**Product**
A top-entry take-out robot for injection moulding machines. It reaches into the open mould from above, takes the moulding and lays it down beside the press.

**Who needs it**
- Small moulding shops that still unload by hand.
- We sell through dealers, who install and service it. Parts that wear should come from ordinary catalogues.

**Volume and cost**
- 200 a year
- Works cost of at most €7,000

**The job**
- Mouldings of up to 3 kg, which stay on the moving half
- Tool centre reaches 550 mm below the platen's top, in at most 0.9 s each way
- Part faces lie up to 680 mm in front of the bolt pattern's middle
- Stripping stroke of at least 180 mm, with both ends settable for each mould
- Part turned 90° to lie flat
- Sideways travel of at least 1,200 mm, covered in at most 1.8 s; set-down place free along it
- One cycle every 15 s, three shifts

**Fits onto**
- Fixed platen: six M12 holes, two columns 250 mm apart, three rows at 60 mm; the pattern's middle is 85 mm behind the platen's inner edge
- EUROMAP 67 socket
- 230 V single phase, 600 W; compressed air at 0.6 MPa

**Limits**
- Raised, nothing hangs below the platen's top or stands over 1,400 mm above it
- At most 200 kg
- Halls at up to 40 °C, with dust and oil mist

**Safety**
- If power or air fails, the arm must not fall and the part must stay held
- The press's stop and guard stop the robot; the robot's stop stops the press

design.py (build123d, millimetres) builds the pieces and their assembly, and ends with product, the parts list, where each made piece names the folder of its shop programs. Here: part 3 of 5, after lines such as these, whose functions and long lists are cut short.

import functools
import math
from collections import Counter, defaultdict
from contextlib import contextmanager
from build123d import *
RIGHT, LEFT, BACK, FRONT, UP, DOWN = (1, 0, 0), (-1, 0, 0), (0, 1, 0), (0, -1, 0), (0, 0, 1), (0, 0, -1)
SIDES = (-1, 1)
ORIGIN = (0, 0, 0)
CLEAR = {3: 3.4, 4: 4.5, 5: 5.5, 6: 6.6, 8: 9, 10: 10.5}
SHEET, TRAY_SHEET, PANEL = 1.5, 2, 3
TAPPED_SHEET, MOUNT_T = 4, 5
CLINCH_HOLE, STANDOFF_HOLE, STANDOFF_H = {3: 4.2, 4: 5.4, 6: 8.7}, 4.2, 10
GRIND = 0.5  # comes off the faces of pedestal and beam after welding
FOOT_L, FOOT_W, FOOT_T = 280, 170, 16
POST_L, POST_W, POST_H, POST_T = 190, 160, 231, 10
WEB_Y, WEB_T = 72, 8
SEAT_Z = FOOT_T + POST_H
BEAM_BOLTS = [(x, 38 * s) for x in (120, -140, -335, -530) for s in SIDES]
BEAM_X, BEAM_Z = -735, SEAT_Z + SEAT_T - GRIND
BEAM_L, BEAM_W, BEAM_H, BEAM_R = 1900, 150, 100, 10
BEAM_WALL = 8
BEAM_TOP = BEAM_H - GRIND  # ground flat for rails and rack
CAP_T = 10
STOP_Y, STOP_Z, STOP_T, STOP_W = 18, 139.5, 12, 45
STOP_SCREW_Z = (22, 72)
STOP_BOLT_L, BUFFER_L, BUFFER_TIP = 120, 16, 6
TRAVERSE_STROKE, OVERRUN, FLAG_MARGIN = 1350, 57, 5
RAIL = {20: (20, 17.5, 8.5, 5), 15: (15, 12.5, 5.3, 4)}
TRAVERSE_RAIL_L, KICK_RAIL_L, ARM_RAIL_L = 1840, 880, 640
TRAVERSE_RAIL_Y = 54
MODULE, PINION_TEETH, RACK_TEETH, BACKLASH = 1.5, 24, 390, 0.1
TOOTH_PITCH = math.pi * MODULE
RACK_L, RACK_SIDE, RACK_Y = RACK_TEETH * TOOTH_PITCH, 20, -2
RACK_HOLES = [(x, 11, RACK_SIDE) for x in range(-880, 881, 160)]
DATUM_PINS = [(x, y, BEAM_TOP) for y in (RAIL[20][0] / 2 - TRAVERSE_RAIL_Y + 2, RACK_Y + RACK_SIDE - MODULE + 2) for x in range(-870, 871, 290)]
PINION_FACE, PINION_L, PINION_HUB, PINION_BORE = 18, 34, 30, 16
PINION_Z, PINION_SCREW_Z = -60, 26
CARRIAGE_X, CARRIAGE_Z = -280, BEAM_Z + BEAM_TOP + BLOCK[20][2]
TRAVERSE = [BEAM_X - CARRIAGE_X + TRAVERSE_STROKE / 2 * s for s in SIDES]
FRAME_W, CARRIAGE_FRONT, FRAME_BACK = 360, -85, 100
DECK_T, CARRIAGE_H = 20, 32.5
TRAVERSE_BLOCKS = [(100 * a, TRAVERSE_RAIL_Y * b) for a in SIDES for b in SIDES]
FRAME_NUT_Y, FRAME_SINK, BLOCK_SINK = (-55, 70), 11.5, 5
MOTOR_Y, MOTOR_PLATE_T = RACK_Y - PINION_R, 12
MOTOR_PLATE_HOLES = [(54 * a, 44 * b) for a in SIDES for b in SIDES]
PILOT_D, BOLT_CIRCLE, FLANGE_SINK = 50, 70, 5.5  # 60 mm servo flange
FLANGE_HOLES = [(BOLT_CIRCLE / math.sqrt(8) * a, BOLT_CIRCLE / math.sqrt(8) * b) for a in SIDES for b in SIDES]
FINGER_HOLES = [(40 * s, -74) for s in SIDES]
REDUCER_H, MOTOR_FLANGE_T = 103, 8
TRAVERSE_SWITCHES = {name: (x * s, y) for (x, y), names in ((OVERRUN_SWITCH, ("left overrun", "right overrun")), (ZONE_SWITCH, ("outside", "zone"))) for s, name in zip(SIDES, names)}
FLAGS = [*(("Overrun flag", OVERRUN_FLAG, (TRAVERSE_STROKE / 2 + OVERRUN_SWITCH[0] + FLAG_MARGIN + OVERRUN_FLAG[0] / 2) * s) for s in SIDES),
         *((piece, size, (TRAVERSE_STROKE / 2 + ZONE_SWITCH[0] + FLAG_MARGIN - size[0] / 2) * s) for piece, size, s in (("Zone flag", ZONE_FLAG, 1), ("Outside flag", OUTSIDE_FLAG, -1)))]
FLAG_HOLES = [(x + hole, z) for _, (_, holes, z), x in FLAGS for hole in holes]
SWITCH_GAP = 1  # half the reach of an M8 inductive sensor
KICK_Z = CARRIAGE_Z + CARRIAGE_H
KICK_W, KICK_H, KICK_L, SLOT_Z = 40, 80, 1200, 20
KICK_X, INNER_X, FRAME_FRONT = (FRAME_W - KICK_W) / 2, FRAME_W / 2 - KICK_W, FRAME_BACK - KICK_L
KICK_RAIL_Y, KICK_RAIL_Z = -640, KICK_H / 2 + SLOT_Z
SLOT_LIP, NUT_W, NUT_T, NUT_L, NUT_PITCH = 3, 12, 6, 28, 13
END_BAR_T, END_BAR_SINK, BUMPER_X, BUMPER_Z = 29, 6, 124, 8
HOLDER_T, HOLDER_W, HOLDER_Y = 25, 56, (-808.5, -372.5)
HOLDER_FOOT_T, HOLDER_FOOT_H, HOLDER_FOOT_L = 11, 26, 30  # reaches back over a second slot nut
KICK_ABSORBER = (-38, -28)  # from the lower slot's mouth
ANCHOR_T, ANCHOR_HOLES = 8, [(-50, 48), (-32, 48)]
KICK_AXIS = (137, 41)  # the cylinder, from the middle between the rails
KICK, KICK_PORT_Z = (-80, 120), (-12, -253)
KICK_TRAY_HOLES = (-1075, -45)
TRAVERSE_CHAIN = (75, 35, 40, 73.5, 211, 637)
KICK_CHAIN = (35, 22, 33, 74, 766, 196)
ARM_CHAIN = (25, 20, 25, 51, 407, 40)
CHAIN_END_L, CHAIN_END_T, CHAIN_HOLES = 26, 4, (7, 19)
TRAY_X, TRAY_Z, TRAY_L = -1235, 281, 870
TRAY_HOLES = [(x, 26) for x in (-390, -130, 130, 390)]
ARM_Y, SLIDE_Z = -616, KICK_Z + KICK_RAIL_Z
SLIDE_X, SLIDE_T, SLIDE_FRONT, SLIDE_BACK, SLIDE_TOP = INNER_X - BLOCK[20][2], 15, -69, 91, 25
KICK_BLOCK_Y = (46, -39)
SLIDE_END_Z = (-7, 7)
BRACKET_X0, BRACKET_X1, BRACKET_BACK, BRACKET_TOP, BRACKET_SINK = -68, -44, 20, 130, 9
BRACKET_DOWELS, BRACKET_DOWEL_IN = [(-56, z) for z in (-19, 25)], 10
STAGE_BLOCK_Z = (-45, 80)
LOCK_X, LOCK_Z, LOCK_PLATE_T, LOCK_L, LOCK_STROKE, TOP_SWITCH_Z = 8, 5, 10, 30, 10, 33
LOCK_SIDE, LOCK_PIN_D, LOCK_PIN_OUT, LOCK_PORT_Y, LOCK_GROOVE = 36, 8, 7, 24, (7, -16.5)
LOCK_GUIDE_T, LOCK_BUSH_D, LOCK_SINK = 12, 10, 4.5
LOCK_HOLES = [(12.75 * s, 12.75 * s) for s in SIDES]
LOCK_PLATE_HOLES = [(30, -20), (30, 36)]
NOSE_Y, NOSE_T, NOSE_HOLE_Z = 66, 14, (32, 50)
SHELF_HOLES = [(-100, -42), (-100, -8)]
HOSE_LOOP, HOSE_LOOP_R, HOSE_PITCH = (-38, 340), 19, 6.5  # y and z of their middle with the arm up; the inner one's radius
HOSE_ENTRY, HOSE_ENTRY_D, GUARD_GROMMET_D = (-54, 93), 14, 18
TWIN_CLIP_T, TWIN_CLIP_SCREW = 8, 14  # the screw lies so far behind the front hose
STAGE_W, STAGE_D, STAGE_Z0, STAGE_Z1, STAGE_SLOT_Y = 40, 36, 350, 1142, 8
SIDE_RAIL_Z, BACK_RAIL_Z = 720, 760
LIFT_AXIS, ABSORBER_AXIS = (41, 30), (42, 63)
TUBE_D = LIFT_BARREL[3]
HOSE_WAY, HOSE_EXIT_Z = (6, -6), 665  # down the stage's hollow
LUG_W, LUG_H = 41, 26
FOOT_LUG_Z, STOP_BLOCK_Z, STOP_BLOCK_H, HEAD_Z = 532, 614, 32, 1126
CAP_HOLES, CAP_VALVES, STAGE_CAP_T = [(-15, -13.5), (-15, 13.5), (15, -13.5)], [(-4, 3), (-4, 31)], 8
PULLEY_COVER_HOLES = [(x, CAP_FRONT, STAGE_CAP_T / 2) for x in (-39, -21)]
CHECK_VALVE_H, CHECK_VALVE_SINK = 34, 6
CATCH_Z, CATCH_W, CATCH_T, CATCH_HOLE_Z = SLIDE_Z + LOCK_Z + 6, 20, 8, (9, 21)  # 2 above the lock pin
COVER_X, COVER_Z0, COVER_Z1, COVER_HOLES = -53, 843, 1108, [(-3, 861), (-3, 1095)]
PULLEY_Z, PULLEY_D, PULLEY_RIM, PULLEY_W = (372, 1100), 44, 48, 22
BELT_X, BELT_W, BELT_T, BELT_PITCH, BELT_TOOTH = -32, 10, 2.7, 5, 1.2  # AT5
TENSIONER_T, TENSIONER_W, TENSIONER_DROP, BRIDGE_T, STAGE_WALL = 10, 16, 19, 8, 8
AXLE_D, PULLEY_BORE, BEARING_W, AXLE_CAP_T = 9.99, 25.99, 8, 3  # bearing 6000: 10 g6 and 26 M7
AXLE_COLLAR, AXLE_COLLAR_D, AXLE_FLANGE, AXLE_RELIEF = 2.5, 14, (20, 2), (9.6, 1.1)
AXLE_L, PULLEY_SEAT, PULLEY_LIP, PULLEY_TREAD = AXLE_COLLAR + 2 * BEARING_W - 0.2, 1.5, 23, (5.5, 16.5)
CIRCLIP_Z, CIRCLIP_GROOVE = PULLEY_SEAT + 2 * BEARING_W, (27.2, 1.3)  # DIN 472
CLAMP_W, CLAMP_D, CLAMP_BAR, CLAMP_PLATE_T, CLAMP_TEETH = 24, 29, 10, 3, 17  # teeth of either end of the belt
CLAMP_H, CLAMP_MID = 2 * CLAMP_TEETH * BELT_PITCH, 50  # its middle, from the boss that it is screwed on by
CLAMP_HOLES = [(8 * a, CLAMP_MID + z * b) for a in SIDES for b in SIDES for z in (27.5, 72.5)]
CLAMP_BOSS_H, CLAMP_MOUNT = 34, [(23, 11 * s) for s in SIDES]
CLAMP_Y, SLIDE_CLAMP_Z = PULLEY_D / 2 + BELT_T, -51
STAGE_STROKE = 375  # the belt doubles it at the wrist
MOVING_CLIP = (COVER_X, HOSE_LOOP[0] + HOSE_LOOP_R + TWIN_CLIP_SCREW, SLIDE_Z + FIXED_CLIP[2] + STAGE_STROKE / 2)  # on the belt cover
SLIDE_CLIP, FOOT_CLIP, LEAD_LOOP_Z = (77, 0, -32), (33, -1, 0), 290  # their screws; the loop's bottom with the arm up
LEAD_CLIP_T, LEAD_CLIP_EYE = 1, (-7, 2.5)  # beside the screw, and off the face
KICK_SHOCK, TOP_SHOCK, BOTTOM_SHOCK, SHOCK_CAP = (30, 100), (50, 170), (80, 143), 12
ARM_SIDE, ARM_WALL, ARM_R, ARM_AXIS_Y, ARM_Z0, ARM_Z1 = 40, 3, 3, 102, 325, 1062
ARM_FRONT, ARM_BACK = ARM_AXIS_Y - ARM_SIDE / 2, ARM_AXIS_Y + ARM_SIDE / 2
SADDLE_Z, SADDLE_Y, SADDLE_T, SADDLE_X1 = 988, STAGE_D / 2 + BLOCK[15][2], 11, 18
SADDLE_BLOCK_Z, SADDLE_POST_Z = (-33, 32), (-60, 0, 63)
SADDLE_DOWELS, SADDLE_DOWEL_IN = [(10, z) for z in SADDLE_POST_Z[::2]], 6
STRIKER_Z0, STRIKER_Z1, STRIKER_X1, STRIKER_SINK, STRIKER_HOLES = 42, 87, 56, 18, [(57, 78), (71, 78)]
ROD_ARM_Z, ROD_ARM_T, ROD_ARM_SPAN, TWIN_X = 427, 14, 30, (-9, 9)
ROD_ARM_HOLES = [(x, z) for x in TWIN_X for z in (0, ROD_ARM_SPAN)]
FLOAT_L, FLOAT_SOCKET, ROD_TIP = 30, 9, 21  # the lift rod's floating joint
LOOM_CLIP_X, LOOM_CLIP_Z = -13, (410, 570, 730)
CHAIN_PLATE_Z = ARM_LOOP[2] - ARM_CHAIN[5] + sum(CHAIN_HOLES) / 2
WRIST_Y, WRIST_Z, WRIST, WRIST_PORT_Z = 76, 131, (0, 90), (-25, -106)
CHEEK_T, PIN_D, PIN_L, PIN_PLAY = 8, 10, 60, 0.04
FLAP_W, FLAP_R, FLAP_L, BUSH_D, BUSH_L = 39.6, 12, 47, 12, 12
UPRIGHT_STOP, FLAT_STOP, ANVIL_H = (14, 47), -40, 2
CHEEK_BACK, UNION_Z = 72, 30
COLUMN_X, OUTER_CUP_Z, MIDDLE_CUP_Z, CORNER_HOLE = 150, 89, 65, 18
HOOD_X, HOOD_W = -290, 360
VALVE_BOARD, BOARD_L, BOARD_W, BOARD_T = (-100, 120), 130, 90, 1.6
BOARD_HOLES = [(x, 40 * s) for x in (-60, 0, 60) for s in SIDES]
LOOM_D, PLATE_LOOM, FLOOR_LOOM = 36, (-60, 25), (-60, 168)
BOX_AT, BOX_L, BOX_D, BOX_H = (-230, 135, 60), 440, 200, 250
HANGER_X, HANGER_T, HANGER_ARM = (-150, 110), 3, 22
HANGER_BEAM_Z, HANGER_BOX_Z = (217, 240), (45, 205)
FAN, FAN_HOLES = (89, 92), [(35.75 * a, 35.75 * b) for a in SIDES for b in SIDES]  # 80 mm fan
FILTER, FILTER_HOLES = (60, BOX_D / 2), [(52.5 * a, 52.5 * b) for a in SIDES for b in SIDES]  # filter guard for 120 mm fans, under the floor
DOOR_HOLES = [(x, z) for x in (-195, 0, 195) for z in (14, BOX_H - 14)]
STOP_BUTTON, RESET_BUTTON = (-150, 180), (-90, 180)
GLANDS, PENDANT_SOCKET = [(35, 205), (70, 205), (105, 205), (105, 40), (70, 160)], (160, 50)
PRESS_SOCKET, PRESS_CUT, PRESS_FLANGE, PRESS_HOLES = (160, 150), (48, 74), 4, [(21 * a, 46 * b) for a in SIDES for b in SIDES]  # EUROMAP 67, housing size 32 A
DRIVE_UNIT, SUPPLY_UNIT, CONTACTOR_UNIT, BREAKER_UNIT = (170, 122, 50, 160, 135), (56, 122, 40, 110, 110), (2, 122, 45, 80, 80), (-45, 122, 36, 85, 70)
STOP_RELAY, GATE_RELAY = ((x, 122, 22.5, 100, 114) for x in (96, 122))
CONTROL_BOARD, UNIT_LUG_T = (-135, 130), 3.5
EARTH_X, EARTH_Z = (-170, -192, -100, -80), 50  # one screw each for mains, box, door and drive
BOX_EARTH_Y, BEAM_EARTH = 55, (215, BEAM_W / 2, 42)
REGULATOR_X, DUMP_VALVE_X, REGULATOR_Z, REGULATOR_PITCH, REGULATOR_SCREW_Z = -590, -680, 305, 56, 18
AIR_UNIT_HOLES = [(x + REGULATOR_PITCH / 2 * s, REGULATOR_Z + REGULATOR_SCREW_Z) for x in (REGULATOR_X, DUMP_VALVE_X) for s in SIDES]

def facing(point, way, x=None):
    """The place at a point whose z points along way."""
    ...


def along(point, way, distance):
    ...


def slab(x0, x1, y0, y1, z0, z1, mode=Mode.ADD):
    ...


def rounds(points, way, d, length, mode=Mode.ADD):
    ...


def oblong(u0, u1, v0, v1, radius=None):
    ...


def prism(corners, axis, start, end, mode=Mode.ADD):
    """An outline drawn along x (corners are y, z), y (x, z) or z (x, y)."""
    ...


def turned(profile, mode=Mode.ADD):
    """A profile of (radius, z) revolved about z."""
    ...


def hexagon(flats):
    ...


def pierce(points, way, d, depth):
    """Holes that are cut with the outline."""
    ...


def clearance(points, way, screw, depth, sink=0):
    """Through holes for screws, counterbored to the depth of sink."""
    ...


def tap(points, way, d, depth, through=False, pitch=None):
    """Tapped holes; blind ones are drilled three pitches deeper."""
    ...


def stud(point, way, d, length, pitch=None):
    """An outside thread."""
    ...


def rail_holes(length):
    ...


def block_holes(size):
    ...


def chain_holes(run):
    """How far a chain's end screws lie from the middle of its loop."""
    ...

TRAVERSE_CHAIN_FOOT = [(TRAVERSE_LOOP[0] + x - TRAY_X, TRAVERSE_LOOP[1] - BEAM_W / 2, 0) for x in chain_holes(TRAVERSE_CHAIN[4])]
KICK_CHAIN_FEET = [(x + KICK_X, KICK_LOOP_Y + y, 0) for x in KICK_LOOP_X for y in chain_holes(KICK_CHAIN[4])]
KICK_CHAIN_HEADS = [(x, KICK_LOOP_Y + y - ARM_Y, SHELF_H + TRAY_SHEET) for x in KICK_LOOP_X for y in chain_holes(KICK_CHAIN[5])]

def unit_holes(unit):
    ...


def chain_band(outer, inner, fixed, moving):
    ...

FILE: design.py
def cable_chain(width, height, pitch, radius, fixed, moving):
    """Links that are closed outside and barred inside, with a foot at each end."""
    wall, bend = 1.5, math.pi * radius
    joints = []
    for k in range(int((fixed + bend + moving - 2 * CHAIN_END_L) / pitch)):
        s = CHAIN_END_L + (k + 0.25) * pitch - fixed
        turn = min(max(s, 0), bend)
        joints.append(Rot(0, math.degrees(turn / radius), 0) * Pos(turn - s, 0, -radius))
    with BuildPart() as p:
        extrude(chain_band(radius, radius - height, fixed, moving), width / 2, both=True)
        extrude(chain_band(radius - wall, radius - height + wall, fixed - CHAIN_END_L, moving - CHAIN_END_L), width / 2 - wall, both=True, mode=Mode.SUBTRACT)
        for run, s in ((fixed, -1), (moving, 1)):
            slab(run - CHAIN_END_L, run, wall - width / 2, width / 2 - wall, (radius - CHAIN_END_T) * s, (radius - height) * s, Mode.SUBTRACT)
        for length, across, low, high in ((1.2, width, wall, height + 2), (2.5, width - 10, -1, wall + 1), (0.45 * pitch, width - 8, height - 4, height + 3)):
            with Locations(*joints), Locations((0, 0, (low + high) / 2)):
                Box(length, across, high - low, mode=Mode.SUBTRACT)
        for s in SIDES:
            with Locations(*joints):  # the links' pivots
                pierce([(-height / 4, width / 2 * s, height / 2)], (0, -s, 0), height / 3, wall / 3)
        for run, s in ((fixed, -1), (moving, 1)):
            clearance([(x, 0, radius * s) for x in chain_holes(run)], (0, 0, -s), 3, CHAIN_END_T)
    return p.part


def make_traverse_chain():
    return cable_chain(*TRAVERSE_CHAIN)


def make_kick_chain():
    return cable_chain(*KICK_CHAIN)


def make_arm_chain():
    return cable_chain(*ARM_CHAIN)


def panel_unit(unit):
    width, height, depth = unit[2:]
    with BuildPart() as p:
        prism(oblong(-width / 2, width / 2, -height / 2, height / 2, 2), "y", 0, depth - 12)
        slab(5 - width / 2, width / 2 - 5, 0, depth, -height / 4, height / 4)
        slab(-12, 12, 0, UNIT_LUG_T, -height / 2 - 12, height / 2 + 12)
        clearance([(x, 0, z) for x, z in unit_holes(unit)], BACK, 4, UNIT_LUG_T)
    return p.part


def make_servo_drive():
    return panel_unit(DRIVE_UNIT)


def make_power_supply():
    return panel_unit(SUPPLY_UNIT)


def make_contactor():
    return panel_unit(CONTACTOR_UNIT)


def make_safety_relay():
    return panel_unit(STOP_RELAY)


def make_breaker():
    return panel_unit(BREAKER_UNIT)


def make_fan():
    with BuildPart() as p:
        prism(oblong(-40, 40, -40, 40, 3), "z", -25, 0)
        pierce([ORIGIN], DOWN, 76, 25)
        rounds([(0, 0, -3)], DOWN, 32, 22)
        with Locations((0, 0, -14)), PolarLocations(27, 7):
            Box(24, 16, 1.2, rotation=(40, 0, 0))
        tap([(x, y, 0) for x, y in FAN_HOLES], DOWN, 4, 25, True)
    return p.part


def make_fan_grille():
    with BuildPart() as p:
        prism(oblong(-42, 42, -42, 42, 4), "z", 0, PANEL)
        for d in range(76, 15, -15):
            pierce([ORIGIN], UP, d, PANEL)
            rounds([ORIGIN], UP, d - 10, PANEL)
        with Locations((0, 0, PANEL / 2)), PolarLocations(20, 6):
            Box(40, 2.5, PANEL)
        clearance([(x, y, 0) for x, y in FAN_HOLES], UP, 4, PANEL)
    return p.part


def make_inlet_filter():
    with BuildPart() as p:
        prism(oblong(-62, 62, -62, 62, 4), "z", -PANEL, 0)
        rounds([ORIGIN], DOWN, 116, 9)  # mat and snap-on cover
        pierce([ORIGIN], DOWN, 108, PANEL)
        with Locations((0, 0, -7)), GridLocations(0, 12, 1, 7):
            Box(76, 6, 4, mode=Mode.SUBTRACT)
        clearance([(x, y, -PANEL) for x, y in FILTER_HOLES], UP, 4, PANEL)
    return p.part


def make_stop_button():
    with BuildPart() as p:
        turned([(0, 0), (15, 0), (15, 10), (9, 10), (9, 18), (20, 18), (20, 30, 8), (0, 30)])
        stud(ORIGIN, DOWN, 22, 12)
        rounds([ORIGIN], DOWN, 19, 38)
    return p.part


def make_reset_button():
    with BuildPart() as p:
        turned([(0, 0), (15, 0), (15, 10), (11, 10), (11, 12, 1), (0, 12)])
        stud(ORIGIN, DOWN, 22, 12)
        rounds([ORIGIN], DOWN, 19, 38)
    return p.part


def make_press_socket():
    y, z = (size / 2 - 1 for size in PRESS_CUT)
    with BuildPart() as p:
        prism(oblong(-28, 28, -51, 51, 4), "x", -PRESS_FLANGE, 0)
        prism(oblong(-y - 3, y + 3, -z - 3, z + 3, 4), "x", -28, 0)
        prism(oblong(-y, y, -z, z, 2), "x", 0, 12)
        for s in SIDES:
            slab(-28, -10, s, y * s, -z, z, Mode.SUBTRACT)  # two inserts of 25 poles
            rounds([(-18, -y - 8, 22 * s)], BACK, 6, 2 * y + 16)  # the pins of the hood's latches
        clearance([(0, u, v) for u, v in PRESS_HOLES], LEFT, 4, PRESS_FLANGE)
    return p.part


def make_panel_socket():
    with BuildPart() as p:
        turned([(0, 0), (14, 0), (14, 3), (11, 3), (11, 15), (9, 15), (9, 5), (0, 5)])
        slab(7.5, 10, -1, 1, 4, 15)  # key
        stud(ORIGIN, DOWN, 22, 12)
    return p.part


def make_cable_gland():
    with BuildPart() as p:
        prism(hexagon(19), "z", 0, 3.5)
        turned([(0, -8), (8, -8), (8, 5.5), (10.6, 5.5), (10.6, 25, 4), (0, 25)])
        pierce([(0, 0, -8)], UP, 8, 33)
    return p.part


def grommet(sheet, d=LOOM_D, lip=1.5):
    r = d / 2
    with BuildPart() as p:
        turned([(r - 2, -lip), (r + 1, -lip), (r + 1, 0), (r, 0), (r, sheet), (r + 1, sheet), (r + 1, sheet + lip), (r - 2, sheet + lip)])
    return p.part


def make_hose_bush():
    with BuildPart() as p:
        turned([(3.6, -STAGE_CAP_T), (5.2, -STAGE_CAP_T), (5.2, 0), (6.5, 0), (6.5, 1.5), (3.6, 1.5)])
    return p.part


def make_floor_grommet():
    return grommet(SHEET)


def make_plate_grommet():
    return grommet(TAPPED_SHEET)


def make_guard_grommet():
    return grommet(SHEET, GUARD_GROMMET_D, 1)


# ---------------------------------------------------------------- bought: fasteners and bearings

def make_lid_knob():
    with BuildPart() as p:
        turned([(0, 0), (5, 0), (5, 3), (2.5, 3), (2.5, 11), (6, 11), (6, 16, 1), (0, 16)])
        stud(ORIGIN, DOWN, 4, 6)
    return p.part


def make_hose_clip():
    with BuildPart() as p:
        prism(oblong(-5, 5, -6, 16, 2), "z", 0, 7)
        slab(-5, 5, 7, 12, 2, 4.5, Mode.SUBTRACT)
        tap([ORIGIN], UP, 4, 7, True)
    return p.part


def make_twin_clip():
    half = TWIN_CLIP_T / 2
    with BuildPart() as p:
        prism(oblong(-half, half, -TWIN_CLIP_SCREW - half, half, 1), "z", -half, half)
        pierce([(0, k * HOSE_PITCH - TWIN_CLIP_SCREW, half) for k in (0, 1)], DOWN, 6, TWIN_CLIP_T)
        tap([(half, 0, 0)], LEFT, 3, TWIN_CLIP_T, True)
    return p.part


def make_loom_clip():
    with BuildPart() as p:
        prism([(-18, 0), (-7, 0), (-7, 6.2, 1), (15, 6.2, 1), (15, 0), (16.5, 0), (16.5, 7.7, 2), (-8.5, 7.7, 2), (-8.5, 2), (-18, 2)], "z", -5, 5)
        clearance([(LOOM_CLIP_X, 0, 0)], BACK, 3, 2)
    return p.part


def make_lead_clip():
    x, r = LEAD_CLIP_EYE
    with BuildPart() as p:
        prism([(x - r, 0, 2), (4, 0), (4, LEAD_CLIP_T), (x + r, LEAD_CLIP_T), (x + r, 2 * r, 2), (x - r, 2 * r, 2)], "y", -4, 4)
        pierce([(x, -4, r)], BACK, 3, 8)
        clearance([ORIGIN], UP, 3, LEAD_CLIP_T)
    return p.part


def make_t_nut():
    flank = [(2.9, -0.4), (2.9, -1.8), (5.2, -1.8), (5.2, -3.3), (3, -5.5)]
    with BuildPart() as p:
        prism(flank + [(-y, z) for y, z in flank[::-1]], "x", -5, 5)
        tap([(0, 0, -0.4)], DOWN, 5, 5.1, True)
    return p.part


def make_corner_bracket():
    with BuildPart() as p:
        prism([(0, 0), (28, 0), (28, -3), (3, -28), (0, -28)], "y", -9, 9)
        slab(3, 28, -7, 7, -28, -3, Mode.SUBTRACT)
        clearance([(CORNER_HOLE, 0, 0)], DOWN, 5, 3)
        clearance([(0, 0, -CORNER_HOLE)], RIGHT, 5, 3)
    return p.part


def ring(bore, outside, length):
    with BuildPart() as p:
        turned(oblong(bore / 2, outside / 2, 0, length))
    return p.part


def make_wrist_bush():
    return ring(PIN_D + 0.02, BUSH_D + 0.04, BUSH_L)


def make_lock_bush():
    return ring(LOCK_PIN_D + 0.03, LOCK_BUSH_D + 0.04, LOCK_GUIDE_T)


def make_anvil():
    with BuildPart() as p:
        turned([(0, -6), (2.1, -6), (2.51, -5.5), (2.51, 0), (5, 0), (5, ANVIL_H), (0, ANVIL_H)])
    return p.part


def make_earth_terminal():
    return ring(CLEAR[4], 10, UNIT_LUG_T)


def clinch_nut(d, outside, height):
    with BuildPart() as p:
        turned([(d / 2, -0.9), (CLINCH_HOLE[d] / 2, -0.9), (CLINCH_HOLE[d] / 2, 0), (outside / 2, 0), (outside / 2, height), (d / 2, height)])
    return p.part


def make_wrist_pin():
    """A shoulder screw, whose ground shoulder runs in the flap's bushes and in the cylinder's eye."""
    r = (PIN_D - PIN_PLAY) / 2
    with BuildPart() as p:
        turned([(0, -PIN_L), (r, -PIN_L), (r, 0), (8, 0), (8, 7), (0, 7)])
        prism(hexagon(5), "z", 3.5, 7, Mode.SUBTRACT)
        stud((0, 0, -PIN_L), DOWN, 8, 13)
    return p.part


def make_circlip():
    with BuildPart() as p:
        turned(oblong(10.8, CIRCLIP_GROOVE[0] / 2, 0, 1.2))
        slab(0, 14, -3, 3, 0, 1.2, Mode.SUBTRACT)
    return p.part


def nut(d, flats, height, pitch=None):
    with BuildPart() as p:
        prism(hexagon(flats), "z", 0, height)
        tap([ORIGIN], UP, d, height, True, pitch)
    return p.part


def make_absorber_nut():
    return nut(20, 26, 6)


def make_nose_nut():
    return nut(22, 27, 6)

def pin(d, length):
    with BuildPart() as p:
        turned([(0, 0), (d / 2 - 0.5, 0), (d / 2, 0.5), (d / 2, length - 0.5), (d / 2 - 0.5, length), (0, length)])
    return p.part


def shank(d, length):
    return [(0, -length), (0.4 * d, -length), (d / 2, 0.1 * d - length), (d / 2, 0)]


def cap_screw(d, length):
    head, key = {3: (5.5, 2.5), 4: (7, 3), 5: (8.5, 4), 6: (10, 5), 8: (13, 6)}[d]
    with BuildPart() as p:
        turned([*shank(d, length), (head / 2, 0), (head / 2, 0.9 * d), (head / 2 - 0.1 * d, d), (0, d)])
        prism(hexagon(key), "z", 0.45 * d, d, Mode.SUBTRACT)
    return p.part


def button_screw(d, length):
    with BuildPart() as p:
        turned([*shank(d, length), (0.95 * d, 0), (0.95 * d, 0.1 * d), (0.75 * d, 0.36 * d), (0.42 * d, 0.55 * d), (0, 0.55 * d)])
        prism(hexagon((d + 1) / 2), "z", 0.2 * d, d, Mode.SUBTRACT)
    return p.part


def flat_screw(d, length):
    with BuildPart() as p:
        turned([*shank(d, length)[:3], (d / 2, -0.62 * d), (1.12 * d, 0), (0, 0)])
        prism(hexagon((d + 1) / 2), "z", -0.4 * d, 0, Mode.SUBTRACT)
    return p.part


def set_screw(d, length):
    with BuildPart() as p:
        turned([*shank(d, length), (0, 0)])
        prism(hexagon(d / 2), "z", -0.4 * d, 0, Mode.SUBTRACT)
    return p.part


def hex_bolt(d, length, flats, head):
    with BuildPart() as p:
        turned([*shank(d, length), (0, 0)])
        prism(hexagon(flats), "z", 0, head)
    return p.part


# ---------------------------------------------------------------- putting it together

# Screws and cylinder noses on the moving bodies are set with medium threadlocker; the M6 screws of slot nuts take 7 N m, the tool bars' M5 take 3.
# The stop block's two screws are of class 12.9 and take 12 N m, each time the descent is set.
# The rear traverse rail is tightened last, while the carriage is run along it.
PLACES, BODIES, JOINS, STEPS = defaultdict(list), defaultdict(list), [], [[]]
BEAM, CARRIAGE, HOOD, BOX = Pos(BEAM_X, 0, BEAM_Z), Pos(CARRIAGE_X, 0, CARRIAGE_Z), Pos(HOOD_X, 0, KICK_Z + KICK_H), Pos(BOX_AT)
FRAME = Pos(CARRIAGE_X, 0, KICK_Z + KICK_H / 2)
DRIVE = CARRIAGE * Pos(0, MOTOR_Y, DECK_T + MOTOR_PLATE_T)
SLIDE, STAGE = Pos(CARRIAGE_X, ARM_Y, SLIDE_Z), Pos(CARRIAGE_X, ARM_Y, 0)
PIVOT = STAGE * Pos(0, WRIST_Y, WRIST_Z)
UNION = PIVOT * Pos((ARM_SIDE + CHEEK_T) / 2, CHEEK_BACK, UNION_Z)


def spot(frame, *point):
    return [round(v, 3) for v in (frame * Pos(*point)).position]


def fit(piece, body, *places):
    """Gives copies of a piece their places on a body, and returns their names."""
    names = [f"{piece}-{len(PLACES[piece]) + k + 1}" for k in range(len(places))]
    PLACES[piece] += places
    BODIES[body] += names
    return names


def put(names, way=None, travel=60, **words):
    """The next step of assembly: these copies come in from that way."""
    STEPS[-1].append({"put": names, **({"from": way, "travel": travel} if way else {}), **words})
    return names


def join(kind, these, those):
    JOINS.extend([a, b, kind] for a in these for b in those)


def screws(piece, body, frame, points, way, travel=None, reach=None):
    """Screws whose heads bear at the points and look along way; reach is the move that brings them into a tight place."""
    names, travel = fit(piece, body, *[frame * facing(point, way) for point in points]), travel or int(piece.rpartition("x")[2]) + 8
    return put(names, path=[along(ORIGIN, way, travel), reach]) if reach else put(names, way, travel)


def press_in(piece, body, host, frame, points, way):
    """Pieces that are pressed into another, and stand out along way."""
    join("press", put(fit(piece, body, *[frame * facing(point, way) for point in points]), way, 12), host)


def clinch(d, body, sheet, frame, points, way):
    press_in(f"Clinch nut M{d}", body, sheet, frame, points, way)


@contextmanager
def group(name, way=None, travel=60, **words):
    """What is built aside, and then put in as one."""
    STEPS.append([])
    yield
    steps = STEPS.pop()
    STEPS[-1].append({"group": name, "steps": steps})
    put(["@" + name], way, travel, **words)


def fit_guide(piece, size, length, body, frame, point, out, run, blocks, carried, screw=16):
    """A rail with its screws, and its blocks slid on from the end."""
    place = frame * facing(point, out, run)
    put(fit(piece, body, place), out)
    heads = [along(along(point, run, x), out, RAIL[size][1] - RAIL[size][2]) for x in rail_holes(length)]
    screws(f"Cap screw M{RAIL[size][3]}x{screw}", body, frame, heads, out, 40, None if out == UP else along(ORIGIN, UP, length))
    put(fit(f"Block {size}", carried, *[place * Pos(x, 0, 0) for x in blocks]), run, length)


def fit_absorber(kind, body, moving, frame, point, way, out, nut_at):
    """An absorber that looks along way, with its plunger so far out, and its lock nut so far behind its front."""
    behind = along(ORIGIN, way, -1)
    put(fit(f"{kind} absorber", body, frame * facing(point, way)) + fit(f"{kind} plunger", moving, frame * facing(along(point, way, out), way)), behind, 170)
    put(fit("Absorber nut", body, frame * facing(along(point, behind, nut_at), behind, RIGHT)), behind, 150)


def assemble_base():
    foot = put(fit("Foot", "base", Pos()))
    sides = put(fit("Post side", "base", *[Pos((POST_L - POST_T) / 2 * s, 0, FOOT_T) for s in SIDES]), UP)
    webs = put(fit("Post web", "base", *[Pos(0, (WEB_Y - WEB_T / 2) * s, FOOT_T) for s in SIDES]), UP, 240)
    seat = put(fit("Beam seat", "base", Pos(0, 0, SEAT_Z)), UP)
    gussets = put(fit("Gusset", "base", *[Pos(-POST_L / 2, (WEB_Y - WEB_T / 2) * s, SEAT_Z) for s in SIDES]), LEFT)
    join("weld", sides, foot + webs + seat)  # MAG fillets
    join("weld", webs, foot + seat)
    join("weld", gussets, seat + sides[:1])
    ends = [BEAM * Rot(0, 0, turn) * Pos(BEAM_L / 2, 0, 0) for turn in (0, 180)]
    with group("beam", UP):
        beam = put(fit("Traverse beam", "base", BEAM))
        for end, way in zip(ends, (RIGHT, LEFT)):
            join("weld", beam, put(fit("Beam cap", "base", end), way))
    screws("Cap screw M8x20", "base", Pos(), [(x, y, SEAT_Z) for x, y in BEAM_BOLTS], DOWN, 180, (0, -200, 0))
    press_in("Dowel 4x10", "base", beam, BEAM, [along(point, DOWN, BEAM_WALL - GRIND) for point in DATUM_PINS], UP)
    for s in SIDES:
        blocks = [CARRIAGE_X + x - BEAM_X for x, y in TRAVERSE_BLOCKS if y * s > 0]
        fit_guide("Traverse rail", 20, TRAVERSE_RAIL_L, "base", BEAM, (0, TRAVERSE_RAIL_Y * s, BEAM_TOP), UP, RIGHT, blocks, "carriage")
    rack = BEAM * Pos(0, RACK_Y, BEAM_TOP)
    put(fit("Rack", "base", rack), UP)
    screws("Button screw M5x30", "base", rack, RACK_HOLES, UP)
    for end, s, travel in zip(ends, (1, -1), TRAVERSE[::-1]):
        out, inward, cap = (s, 0, 0), (-s, 0, 0), BEAM_L / 2 + CAP_T
        tip = (CARRIAGE_X - BEAM_X + travel + (FRAME_W / 2 + OVERRUN) * s, STOP_Y * s, STOP_Z)
        put(fit("Stop plate", "base", end * Pos(CAP_T, STOP_Y, 0)), out)
        screws("Cap screw M8x20", "base", BEAM, [((cap + STOP_T) * s, STOP_Y * s, z) for z in STOP_SCREW_Z], out)
        screws("Stop bolt M12x120", "base", BEAM, [along(tip, out, BUFFER_TIP + STOP_BOLT_L)], out)
        put(fit("Nut M12", "base", BEAM * facing((cap * s, STOP_Y * s, STOP_Z), inward)), inward, 120)
        put(fit("Stop buffer", "base", BEAM * facing(tip, out)), inward, 20)
    back = BEAM_W / 2
    for piece, (_, _, z), x in FLAGS:
        put(fit(piece, "base", BEAM * Pos(x, back, z)), BACK)
    screws("Button screw M4x8", "base", BEAM, [(x, back + TRAY_SHEET, z) for x, z in FLAG_HOLES], BACK)
    tray = Pos(TRAY_X, back, TRAY_Z)
    with group("traverse tray", BACK):
        clinch(3, "base", put(fit("Traverse tray", "base", tray)), tray, TRAVERSE_CHAIN_FOOT, DOWN)
    for piece, x in (("Filter regulator", REGULATOR_X), ("Dump valve", DUMP_VALVE_X)):
        put(fit(piece, "base", Pos(x, back + 30, REGULATOR_Z)), BACK)
    screws("Button screw M5x8", "base", tray, [(x, TRAY_SHEET, z) for x, z in TRAY_HOLES], BACK)
    screws("Button screw M5x8", "base", Pos(), [(x, back + 2, z) for x, z in AIR_UNIT_HOLES], BACK)


def board_feet(centre):
    return [(centre[0] + x, centre[1], centre[2] + z) for x, z in BOARD_HOLES]


def fit_standoffs(body, frame, centre, way, plate):
    """They are pressed in from the far face, while the plate is still loose."""
    join("press", put(fit("Standoff", body, *[frame * facing(foot, way) for foot in board_feet(centre)]), along(ORIGIN, way, -1), 20), plate)


def fit_board(piece, body, frame, centre, way):
    put(fit(piece, body, frame * facing(along(centre, way, STANDOFF_H), way, RIGHT)), way, 20)
    screws("Cap screw M3x6", body, frame, [along(foot, way, STANDOFF_H + BOARD_T) for foot in board_feet(centre)], way)


def fit_earth(frame, point, way, fastener):
    """A ring terminal on a spot that is masked from paint."""
    put(fit("Earth terminal", "base", frame * facing(point, way)), way, 20)
    screws(fastener, "base", frame, [along(point, way, UNIT_LUG_T)], way, 20)


def assemble_control_box():
    face, board, socket = SHEET + MOUNT_T, (CONTROL_BOARD[0], SHEET, CONTROL_BOARD[1]), BOX * Pos(-BOX_L / 2, *PRESS_SOCKET)
    fit_earth(BEAM, BEAM_EARTH, BACK, "Button screw M4x8")
    for name, x in zip(("left hanger", "right hanger"), HANGER_X):
        with group(name, BACK):
            clinch(6, "base", put(fit("Box hanger", "base", BOX * Pos(x, 0, 0))), BOX, [(x + HANGER_ARM, -HANGER_T, z) for z in HANGER_BOX_Z], FRONT)
    screws("Cap screw M6x10", "base", BOX, [(x - HANGER_ARM, BEAM_W / 2 - BOX_AT[1] + HANGER_T, z) for x in HANGER_X for z in HANGER_BEAM_Z], BACK)
    with group("control box", BACK):
        shell = put(fit("Box shell", "base", BOX))
        with group("floor", DOWN):
            floor = put(fit("Box floor", "base", BOX))
            clinch(4, "base", floor, BOX * Pos(*FILTER, 0), [(x, y, SHEET) for x, y in FILTER_HOLES], UP)
        join("weld", shell, floor)  # TIG corner seams
        join("weld", shell + floor, put(fit("Box end", "base", BOX * Pos(BOX_L / 2, 0, 0)), RIGHT))
        with group("gland plate", LEFT):
            end = put(fit("Gland plate", "base", BOX * Pos(-BOX_L / 2, 0, 0)))
            clinch(4, "base", end, socket, [(SHEET, y, z) for y, z in PRESS_HOLES], RIGHT)
        join("weld", shell + floor, end)
        for s, lip in zip(SIDES, (floor, shell)):
            join("press", put(fit("Clinch nut M4", "base", *[BOX * facing((x, BOX_D - SHEET, z), FRONT) for x, z in DOOR_HOLES if (z - BOX_H / 2) * s > 0]), path=[[0, -6, 0], [0, 0, -30 * s], [0, 40, 0]]), lip)
        with group("panel", BACK, 220):
            panel = put(fit("Box panel", "base", BOX * Pos(0, SHEET, 0)))
            fit_standoffs("base", BOX, board, BACK, panel)
            fit_board("Control board", "base", BOX, board, BACK)
            for piece, unit in (("Servo drive", DRIVE_UNIT), ("Power supply", SUPPLY_UNIT), ("Contactor", CONTACTOR_UNIT), ("Breaker", BREAKER_UNIT), ("Safety relay", STOP_RELAY), ("Safety relay", GATE_RELAY)):
                place = BOX * Pos(unit[0], face, unit[1])
                put(fit(piece, "base", place), BACK)
                screws("Button screw M4x8", "base", place, [(x, UNIT_LUG_T, z) for x, z in unit_holes(unit)], BACK)
            for x in EARTH_X:
                fit_earth(BOX, (x, face, EARTH_Z), BACK, "Button screw M4x8")
        fit_earth(BOX, (-BOX_L / 2, BOX_EARTH_Y, EARTH_Z), LEFT, "Button screw M4x12")
        fit_earth(BOX, (SHEET - BOX_L / 2, BOX_EARTH_Y, EARTH_Z), RIGHT, "Nut M4")
        put(fit("Fan", "base", BOX * Pos(*FAN, BOX_H - SHEET)), path=[[0, 0, -26], [0, 170, 0]])
        put(fit("Fan grille", "base", BOX * Pos(*FAN, BOX_H)), UP)
        screws("Button screw M4x12", "base", BOX, [(FAN[0] + x, FAN[1] + y, BOX_H + PANEL) for x, y in FAN_HOLES], UP)
        put(fit("Inlet filter", "base", BOX * Pos(*FILTER, 0)), DOWN)
        screws("Button screw M4x8", "base", BOX * Pos(*FILTER, 0), [(x, y, -PANEL) for x, y in FILTER_HOLES], DOWN)
        for piece, lock_nut, holes in (("Cable gland", "Nut M16x1.5", GLANDS), ("Panel socket", "Nose nut", [PENDANT_SOCKET])):
            put(fit(piece, "base", *[BOX * facing((-BOX_L / 2, y, z), LEFT) for y, z in holes]), LEFT)
            put(fit(lock_nut, "base", *[BOX * facing((SHEET - BOX_L / 2, y, z), RIGHT) for y, z in holes]), RIGHT, 20)
        put(fit("Press socket", "base", socket), LEFT)
        screws("Button screw M4x8", "base", socket, [(-PRESS_FLANGE, y, z) for y, z in PRESS_HOLES], LEFT, 40)
    screws("Cap screw M6x16", "base", BOX, [(x + HANGER_ARM, face, z) for x in HANGER_X for z in HANGER_BOX_Z], BACK)
    with group("door", BACK):
        put(fit("Box door", "base", BOX * Pos(0, BOX_D, 0)))
        for piece, (x, z) in (("Stop button", STOP_BUTTON), ("Reset button", RESET_BUTTON)):
            put(fit(piece, "base", BOX * facing((x, BOX_D + SHEET, z), BACK)), BACK)
            put(fit("Nose nut", "base", BOX * facing((x, BOX_D, z), FRONT)), FRONT)
        screws("Cap screw M4x10", "base", BOX, [(EARTH_X[2], BOX_D + SHEET, EARTH_Z)], BACK)
        fit_earth(BOX, (EARTH_X[2], BOX_D, EARTH_Z), FRONT, "Nut M4")
    screws("Button screw M4x6", "base", BOX, [(x, BOX_D + SHEET, z) for x, z in DOOR_HOLES], BACK)


def assemble_carriage():
    with group("kick frame", UP):
        put(fit("Carriage", "carriage", CARRIAGE))
        put(fit("Finger guard", "carriage", CARRIAGE), DOWN)
        screws("Button screw M4x8", "carriage", CARRIAGE, [(x, y, -TRAY_SHEET) for x, y in FINGER_HOLES], DOWN)
        put(fit("Tray beam", "carriage", FRAME * Pos(-KICK_X, 0, 0)) + fit("Kick beam", "carriage", FRAME * Pos(KICK_X, 0, 0)), UP)
        put(fit("Slot nut", "carriage", *[FRAME * facing((KICK_X * s, y, SLOT_LIP - KICK_H / 2), DOWN, BACK) for s in SIDES for y in FRAME_NUT_Y]), BACK, 180)
        screws("Cap screw M6x30", "carriage", CARRIAGE, [(KICK_X * s, y + NUT_PITCH / 2 * t, FRAME_SINK) for s in SIDES for y in FRAME_NUT_Y for t in SIDES], DOWN)
        for s in SIDES:
            mouth, inward = (INNER_X * s, KICK_RAIL_Y, SLOT_Z), (-s, 0, 0)
            put(fit("Nut strip", "carriage", FRAME * facing(along(mouth, inward, -SLOT_LIP), inward, FRONT)), FRONT, 920)
            fit_guide("Kick rail", 20, KICK_RAIL_L, "carriage", FRAME, mouth, inward, FRONT, [KICK_RAIL_Y - ARM_Y - y for y in KICK_BLOCK_Y], "slide", 20)
    screws("Cap screw M5x20", "carriage", CARRIAGE, [(x + a, y + b, DECK_T - BLOCK_SINK) for x, y in TRAVERSE_BLOCKS for a, b in block_holes(20)], UP)
    put(fit("Position switch", "carriage", *[CARRIAGE * Pos(x, y, -26) for x, y in TRAVERSE_SWITCHES.values()]), UP)
    put(fit("Nut M8x1", "carriage", *[CARRIAGE * Pos(x, y, DECK_T) for x, y in TRAVERSE_SWITCHES.values()]), UP)
    meshed = DRIVE * Rot(0, 0, 180 + (CARRIAGE_X - BEAM_X) / TOOTH_PITCH % 1 * 360 / PINION_TEETH)
    motor, keyward = DRIVE * Pos(0, 0, REDUCER_H), tuple(meshed.x_axis.direction)
    with group("traverse drive", UP):
        put(fit("Motor plate", "carriage", DRIVE * Pos(0, 0, -MOTOR_PLATE_T)))
        put(fit("Reducer", "carriage", DRIVE) + fit("Reducer output", "pinion", meshed) + fit("Reducer input", "rotor", motor), UP, 80)
        screws("Cap screw M5x16", "carriage", DRIVE, [(x, y, FLANGE_SINK - MOTOR_PLATE_T) for x, y in FLANGE_HOLES], DOWN)
        put(fit("Key", "pinion", meshed * Pos(5, 0, PINION_Z + 6)), keyward, 20)
        put(fit("Pinion", "pinion", meshed * Pos(0, 0, PINION_Z)), DOWN)
        put(fit("Set screw M5x5", "pinion", meshed * facing((PINION_HUB / 2, 0, PINION_Z + PINION_SCREW_Z), RIGHT)), keyward, 15)
        put(fit("Servo motor", "carriage", motor) + fit("Servo rotor", "rotor", motor), UP)
        screws("Cap screw M5x16", "carriage", motor, [(x, y, MOTOR_FLANGE_T) for x, y in FLANGE_HOLES], UP)
    put(fit("Washer M6", "carriage", *[DRIVE * Pos(x, y, 0) for x, y in MOTOR_PLATE_HOLES]), UP)
    screws("Cap screw M6x30", "carriage", DRIVE, [(x, y, 1.6) for x, y in MOTOR_PLATE_HOLES], UP)


def fit_lead_clip(body, frame, point, way):
    put(fit("Lead clip", body, frame * facing(point, way, RIGHT)), way, 12)
    screws("Cap screw M3x6", body, frame, [along(point, way, LEAD_CLIP_T)], way)


def assemble_slide():
    inner, front, lock = SLIDE_X - SLIDE_T, SLIDE_FRONT - SLIDE_T, SLIDE * Pos(LOCK_X, SLIDE_FRONT, LOCK_Z)
    for piece, s in (("Slide left", -1), ("Slide right", 1)):
        put(fit(piece, "slide", SLIDE * Pos((SLIDE_X - SLIDE_T / 2) * s, 0, 0)), (-s, 0, 0))
        screws("Cap screw M5x20", "slide", SLIDE, [(inner * s, y + a, b) for y in KICK_BLOCK_Y for a, b in block_holes(20)], (-s, 0, 0))
    with group("slide front", FRONT):
        put(fit("Slide front", "slide", SLIDE * Pos(0, SLIDE_FRONT, 0)))
        fit_lead_clip("slide", SLIDE * Pos(0, SLIDE_FRONT, 0), SLIDE_CLIP, BACK)
        put(fit("Lock plate", "slide", SLIDE * Pos(0, SLIDE_FRONT, 0)), BACK)
        screws("Cap screw M5x25", "slide", SLIDE, [(x, front, z) for x, z in LOCK_PLATE_HOLES], FRONT)
        put(fit("Position switch", "slide", SLIDE * facing((LOCK_X, -STAGE_D / 2 - CATCH_T - SWITCH_GAP, TOP_SWITCH_Z), FRONT)), BACK)
        put(fit("Nut M8x1", "slide", lock * facing((0, LOCK_PLATE_T, TOP_SWITCH_Z - LOCK_Z), BACK, RIGHT)), BACK)
        case = put(fit("Lock cylinder", "slide", lock) + fit("Lock pin", "lock pin", lock), BACK)[:1]
        join("clamp", put(fit("Lock switch", "slide", lock * facing((LOCK_GROOVE[0], 1, LOCK_GROOVE[1]), BACK)), BACK), case)
        put(fit("Push fitting", "slide", lock * facing((0, LOCK_PORT_Y, -LOCK_SIDE / 2), DOWN)), DOWN)
        with group("lock guide", BACK):
            press_in("Lock bush", "slide", put(fit("Lock guide", "slide", lock * Pos(0, LOCK_L, 0))), lock, [(0, LOCK_L, 0)], BACK)
        screws("Cap screw M4x45", "slide", lock, [(x, LOCK_L + LOCK_GUIDE_T - LOCK_SINK, z) for x, z in LOCK_HOLES], BACK)
    screws("Cap screw M5x25", "slide", SLIDE, [((SLIDE_X - SLIDE_T / 2) * s, front, z) for s in SIDES for z in SLIDE_END_Z], FRONT)
    axis = (KICK_AXIS[0], NOSE_Y - NOSE_T / 2, KICK_AXIS[1])
    cylinder, rod_end = SLIDE * facing(axis, BACK, UP), SLIDE * facing((axis[0], HOLDER_Y[1] - HOLDER_T / 2 - ANCHOR_T - ARM_Y, axis[2]), BACK, RIGHT)
    anchor = FRAME * Pos(INNER_X, HOLDER_Y[1] - HOLDER_T / 2, -SLOT_Z)
    put(fit("Slot nut", "carriage", *[FRAME * facing((INNER_X + SLOT_LIP, y + back, -SLOT_Z), LEFT, BACK) for y in HOLDER_Y for back in (0, HOLDER_FOOT_L)]), FRONT, 790)
    for name, y, s, end in (("front plunger", HOLDER_Y[0], 1, SLIDE_FRONT + KICK[0]), ("rear plunger", HOLDER_Y[1], -1, SLIDE_BACK + KICK[1])):
        holder, reach = FRAME * Pos(INNER_X, y, -SLOT_Z), abs(ARM_Y + end - y) - SHOCK_CAP
        put(fit("Stop holder", "carriage", holder), LEFT)
        screws("Cap screw M6x65", "carriage", holder, [(-HOLDER_W, NUT_PITCH / 2 * t, 0) for t in SIDES], LEFT)
        screws("Cap screw M6x20", "carriage", holder, [(-HOLDER_FOOT_T, HOLDER_FOOT_L + NUT_PITCH / 2 * t, 0) for t in SIDES], LEFT)
        fit_absorber("Kick", "carriage", name, holder, (KICK_ABSORBER[0], reach * s, KICK_ABSORBER[1]), (0, s, 0), KICK_SHOCK[0], reach + HOLDER_T / 2)
    with group("kick drive", UP):
        put(fit("Nose bracket", "slide", SLIDE * Pos(SLIDE_X, NOSE_Y, 0)))
        tube = put(fit("Kick cylinder", "slide", cylinder) + fit("Kick rod", "carriage", rod_end), FRONT, 200)[:1]
        put(fit("Nose nut", "slide", SLIDE * facing(along(axis, BACK, NOSE_T), BACK, RIGHT)), BACK, 190)
        put(fit("Nut M10x1.25", "carriage", rod_end * Pos(0, 0, -5)), BACK)
        put(fit("Rod anchor", "carriage", anchor), BACK)
        put(fit("Nut M10x1.25", "carriage", rod_end * Pos(0, 0, ANCHOR_T)), BACK)
        put(fit("Speed controller", "slide", *[cylinder * facing((15, 0, z), RIGHT, way) for z, way in zip(KICK_PORT_Z, (DOWN, UP))]), UP)
        join("clamp", put(fit("Reed switch 25", "slide", *[cylinder * Pos(0, 0, z) * Rot(0, 0, -100) for z in (-38, -228)]), in_place="opened"), tube)
    screws("Cap screw M5x25", "slide", SLIDE, [(inner, NOSE_Y, z) for z in NOSE_HOLE_Z], LEFT)
    screws("Cap screw M5x20", "carriage", anchor, [(x, -ANCHOR_T, z) for x, z in ANCHOR_HOLES], FRONT)
    bar = FRAME * Pos(0, FRAME_FRONT, 0)
    with group("end bar", FRONT):
        join("glue", put(fit("End bar", "carriage", bar)), put(fit("Name plate", "carriage", bar * Pos(0, -END_BAR_T, 0)), FRONT))
        put(fit("Rail bumper", "carriage", bar * facing((BUMPER_X, 0, BUMPER_Z), BACK)), BACK)
        screws("Cap screw M6x30", "carriage", bar, [(BUMPER_X, END_BAR_SINK - END_BAR_T, BUMPER_Z)], FRONT)
    screws("Cap screw M6x35", "carriage", bar, [(KICK_X * s, END_BAR_SINK - END_BAR_T, SLOT_Z * t) for s in SIDES for t in SIDES], FRONT)
    tray = FRAME * Pos(-KICK_X, 0, KICK_H / 2)
    with group("kick tray", UP):
        clinch(3, "carriage", put(fit("Kick tray", "carriage", tray)), tray, KICK_CHAIN_FEET, DOWN)
    screws("Button screw M4x6", "carriage", tray, [(0, y, TRAY_SHEET) for y in KICK_TRAY_HOLES], UP)
    shelf = SLIDE * Pos(0, 0, SLIDE_TOP)
    with group("chain shelf", UP):
        clinch(3, "slide", put(fit("Chain shelf", "slide", shelf)), shelf, KICK_CHAIN_HEADS, UP)
    screws("Cap screw M4x10", "slide", SLIDE, [(x, y, SLIDE_TOP + TRAY_SHEET) for x, y in SHELF_HOLES], UP)


def fit_lug(piece, z, way):
    put(fit(piece, "stage", STAGE * Pos(0, 0, z)), way)
    screws("Cap screw M6x50", "stage", STAGE, [(STAGE_W / 2 + LUG_W, STAGE_SLOT_Y, z + NUT_PITCH / 2 * s) for s in SIDES], RIGHT)


def fit_belt_clamp(body, s, z):
    """Squeezes the belt's rear run (s = 1), where its bar hangs down, or its front run (s = -1), where it stands up."""
    at = STAGE * Pos(BELT_X, CLAMP_Y * s, z)
    place = at * Rot(0, 90 + 90 * s, 90 - 90 * s)
    put(fit("Clamp plate", body, place * Pos(0, -BELT_T, CLAMP_MID)), LEFT)
    put(fit("Belt clamp", body, place), path=[[0, 4 * s, 0], [-60, 0, 0]])
    screws("Cap screw M3x16", body, at, [(x, CLAMP_BAR * s, -v * s) for x, v in CLAMP_HOLES], (0, s, 0))
    return at

def assemble_stages():
    w, d, saddle = STAGE_W / 2, STAGE_D / 2, STAGE * Pos(0, 0, SADDLE_Z)
    joint = STAGE * Pos(*LIFT_AXIS, ROD_ARM_Z + ROD_ARM_T / 2)
    cylinder, rod_end = STAGE * facing((*LIFT_AXIS, FOOT_LUG_Z + LUG_H / 2), DOWN, FRONT), joint * facing((0, 0, FLOAT_L - FLOAT_SOCKET + ROD_TIP), DOWN)
    profile = put(fit("Middle stage", "stage", STAGE * Pos(0, 0, STAGE_Z0)))
    join("press", put(fit("Hose bush", "stage", STAGE * facing((w, HOSE_WAY[1], HOSE_EXIT_Z), RIGHT)), RIGHT, 10), profile)
    fit_guide("Arm rail", 15, ARM_RAIL_L, "stage", STAGE, (-w, 0, SIDE_RAIL_Z), LEFT, UP, [SLIDE_Z + z - SIDE_RAIL_Z for z in STAGE_BLOCK_Z], "slide")
    fit_guide("Arm rail", 15, ARM_RAIL_L, "stage", STAGE, (0, d, BACK_RAIL_Z), BACK, UP, [SADDLE_Z + z - BACK_RAIL_Z for z in SADDLE_BLOCK_Z], "arm")
    put(fit("Slot nut", "stage", *[STAGE * facing((w - SLOT_LIP, STAGE_SLOT_Y, z), RIGHT, UP) for z in (FOOT_LUG_Z, STOP_BLOCK_Z, HEAD_Z)]), UP, 640)
    fit_lug("Stop block", STOP_BLOCK_Z, RIGHT)
    landing = SADDLE_Z + STRIKER_Z0 - STAGE_STROKE - SHOCK_CAP
    fit_absorber("Bottom", "stage", "bottom plunger", STAGE, (*ABSORBER_AXIS, landing), UP, BOTTOM_SHOCK[0], landing - STOP_BLOCK_Z + STOP_BLOCK_H / 2)
    fit_lug("Cylinder foot", FOOT_LUG_Z, RIGHT)
    tube = put(fit("Lift cylinder", "stage", cylinder) + fit("Lift rod", "arm", rod_end), UP, 200)[:1]
    join("clamp", put(fit("Lift switch", "stage", cylinder * Pos(0, 0, -42)), in_place="opened"), tube)
    with group("saddle", BACK):
        press_in("Dowel 4x10", "arm", put(fit("Arm saddle", "arm", saddle)), saddle, [(x, ARM_FRONT - SADDLE_DOWEL_IN, z) for x, z in SADDLE_DOWELS], BACK)
    screws("Cap screw M4x16", "arm", saddle, [(b, SADDLE_Y + SADDLE_T, z + a) for z in SADDLE_BLOCK_Z for a, b in block_holes(15)], BACK)
    put(fit("Striker", "arm", saddle), RIGHT)
    screws("Cap screw M5x30", "arm", saddle, [(STRIKER_X1 - STRIKER_SINK, y, z) for y, z in STRIKER_HOLES], RIGHT, 60)
    fit_lug("Head plate", HEAD_Z, UP)
    ceiling = SADDLE_Z + STRIKER_Z1 + SHOCK_CAP
    fit_absorber("Top", "stage", "top plunger", STAGE, (*ABSORBER_AXIS, ceiling), DOWN, 0, HEAD_Z - ceiling)
    put(fit("Straight fitting", "stage", STAGE * Pos(*LIFT_AXIS, HEAD_Z)), UP)
    put(fit("Speed controller", "stage", cylinder * facing((TUBE_D / 2, 0, KICK_PORT_Z[0]), RIGHT, FRONT)), FRONT)
    fit_lead_clip("stage", STAGE * Pos(0, 0, FOOT_LUG_Z), FOOT_CLIP, FRONT)
    hollow = STAGE * Pos(STAGE_WALL + TENSIONER_T / 2 - w, 0, 0)
    put(fit("Tensioner", "stage", hollow * Pos(0, 0, PULLEY_Z[0])), DOWN)
    put(fit("Tension bridge", "stage", hollow * Pos(0, 0, STAGE_Z0)), DOWN)
    screws("Cap screw M5x16", "stage", hollow, [(0, 0, STAGE_Z0 - BRIDGE_T)], DOWN)
    for name, z, bolt in zip(("lower pulley", "upper pulley"), PULLEY_Z, ("Cap screw M6x40", "Cap screw M6x30")):
        axle = STAGE * facing((-w, 0, z), LEFT)
        with group(name, LEFT):
            pulley = put(fit("Pulley", name, axle * Pos(0, 0, AXLE_COLLAR - PULLEY_SEAT)))
            for k in (0, 1):
                seat = axle * Pos(0, 0, AXLE_COLLAR + k * BEARING_W)
                join("press", put(fit("Bearing outer ring", name, seat) + fit("Bearing inner ring", "stage", seat), LEFT)[:1], pulley)
            put(fit("Circlip", name, axle * Pos(0, 0, AXLE_COLLAR + 2 * BEARING_W)), in_place="opened")
            put(fit("Pulley axle", "stage", axle), RIGHT)
        put(fit("Axle cap", "stage", axle * Pos(0, 0, AXLE_COLLAR + 2 * BEARING_W)), LEFT)
        put(fit(bolt, "stage", axle * Pos(0, 0, AXLE_COLLAR + 2 * BEARING_W + AXLE_CAP_T)), LEFT)
    put(fit("Lift belt", "stage", STAGE * Pos(BELT_X, 0, sum(PULLEY_Z) / 2)), in_place="threaded")
    clamp = fit_belt_clamp("arm", 1, SADDLE_Z)
    screws("Cap screw M5x35", "arm", clamp, [(-CLAMP_W / 2, y, z) for y, z in CLAMP_MOUNT], LEFT)
    clamp = fit_belt_clamp("slide", -1, SLIDE_Z + SLIDE_CLAMP_Z)
    with group("arm bracket", LEFT):
        press_in("Dowel 6x16", "slide", put(fit("Arm bracket", "slide", SLIDE)), SLIDE, [(x, SLIDE_FRONT + BRACKET_DOWEL_IN, z) for x, z in BRACKET_DOWELS], FRONT)
    screws("Cap screw M4x20", "slide", SLIDE, [(BRACKET_X0 + BRACKET_SINK, b, z + a) for z in STAGE_BLOCK_Z for a, b in block_holes(15)], LEFT)
    screws("Cap screw M5x35", "slide", clamp, [(CLAMP_W / 2, -y, z) for y, z in CLAMP_MOUNT], RIGHT)
    put(fit("Lock catch", "stage", STAGE * Pos(LOCK_X, -d, CATCH_Z)), FRONT)
    with group("belt cover", FRONT):
        put(fit("Belt cover", "stage", STAGE * Pos(0, 0, COVER_Z0)))
        put(fit("Twin clip", "stage", STAGE * Pos(along(MOVING_CLIP, LEFT, TWIN_CLIP_T / 2))), LEFT)
        screws("Cap screw M3x8", "stage", STAGE, [along(MOVING_CLIP, RIGHT, SHEET)], RIGHT)
    screws("Flat screw M4x16", "stage", STAGE, [(LOCK_X, 0.07 - d - CATCH_T, CATCH_Z + z) for z in CATCH_HOLE_Z], FRONT)
    screws("Cap screw M3x6", "stage", STAGE, [(x, -d - SHEET, z) for x, z in COVER_HOLES], FRONT)
    cap = STAGE * Pos(0, 0, STAGE_Z1)
    lid = put(fit("Stage cap", "stage", cap), UP)
    join("press", put(fit("Hose bush", "stage", cap * Pos(*HOSE_WAY, STAGE_CAP_T)), UP, 10), lid)
    screws("Cap screw M4x16", "stage", cap, [(x, y, STAGE_CAP_T) for x, y in CAP_HOLES], UP)
    put(fit("Pulley cover", "stage", cap), FRONT)
    screws("Cap screw M3x6", "stage", cap, [along(hole, FRONT, SHEET) for hole in PULLEY_COVER_HOLES], FRONT)
    put(fit("Check valve", "stage", cap * Pos(0, 0, STAGE_CAP_T)), UP)
    screws("Cap screw M4x35", "stage", cap, [(x, y, STAGE_CAP_T + CHECK_VALVE_H - CHECK_VALVE_SINK) for x, y in CAP_VALVES], UP)
    put(fit("Nut M10x1.25", "arm", joint * Pos(0, 0, FLOAT_L)), DOWN)
    put(fit("Floating joint", "arm", joint), DOWN)
    put(fit("Rod arm", "arm", STAGE * Pos(0, 0, ROD_ARM_Z)), DOWN)
    put(fit("Nut M10x1.25", "arm", joint * facing((0, 0, -ROD_ARM_T), DOWN)), DOWN)
    put(fit("Arm tube", "arm", STAGE * Pos(0, ARM_AXIS_Y, ARM_Z0)), BACK)
    screws("Cap screw M5x12", "arm", STAGE * Pos(0, ARM_FRONT + ARM_WALL, 0), [(0, 0, SADDLE_Z + z) for z in SADDLE_POST_Z] + [(x, 0, ROD_ARM_Z + z) for x, z in ROD_ARM_HOLES], BACK, 60)
    plate = STAGE * Pos(0, ARM_BACK, CHAIN_PLATE_Z)
    put(fit("Chain plate", "arm", plate), BACK)
    screws("Cap screw M3x6", "arm", plate, [(x, PANEL, 0) for x in TWIN_X], BACK)
    put(fit("Loom clip", "arm", *[STAGE * Pos(0, ARM_BACK, z) for z in LOOM_CLIP_Z]), BACK)
    screws("Cap screw M3x6", "arm", STAGE, [(LOOM_CLIP_X, ARM_BACK + 2, z) for z in LOOM_CLIP_Z], BACK)
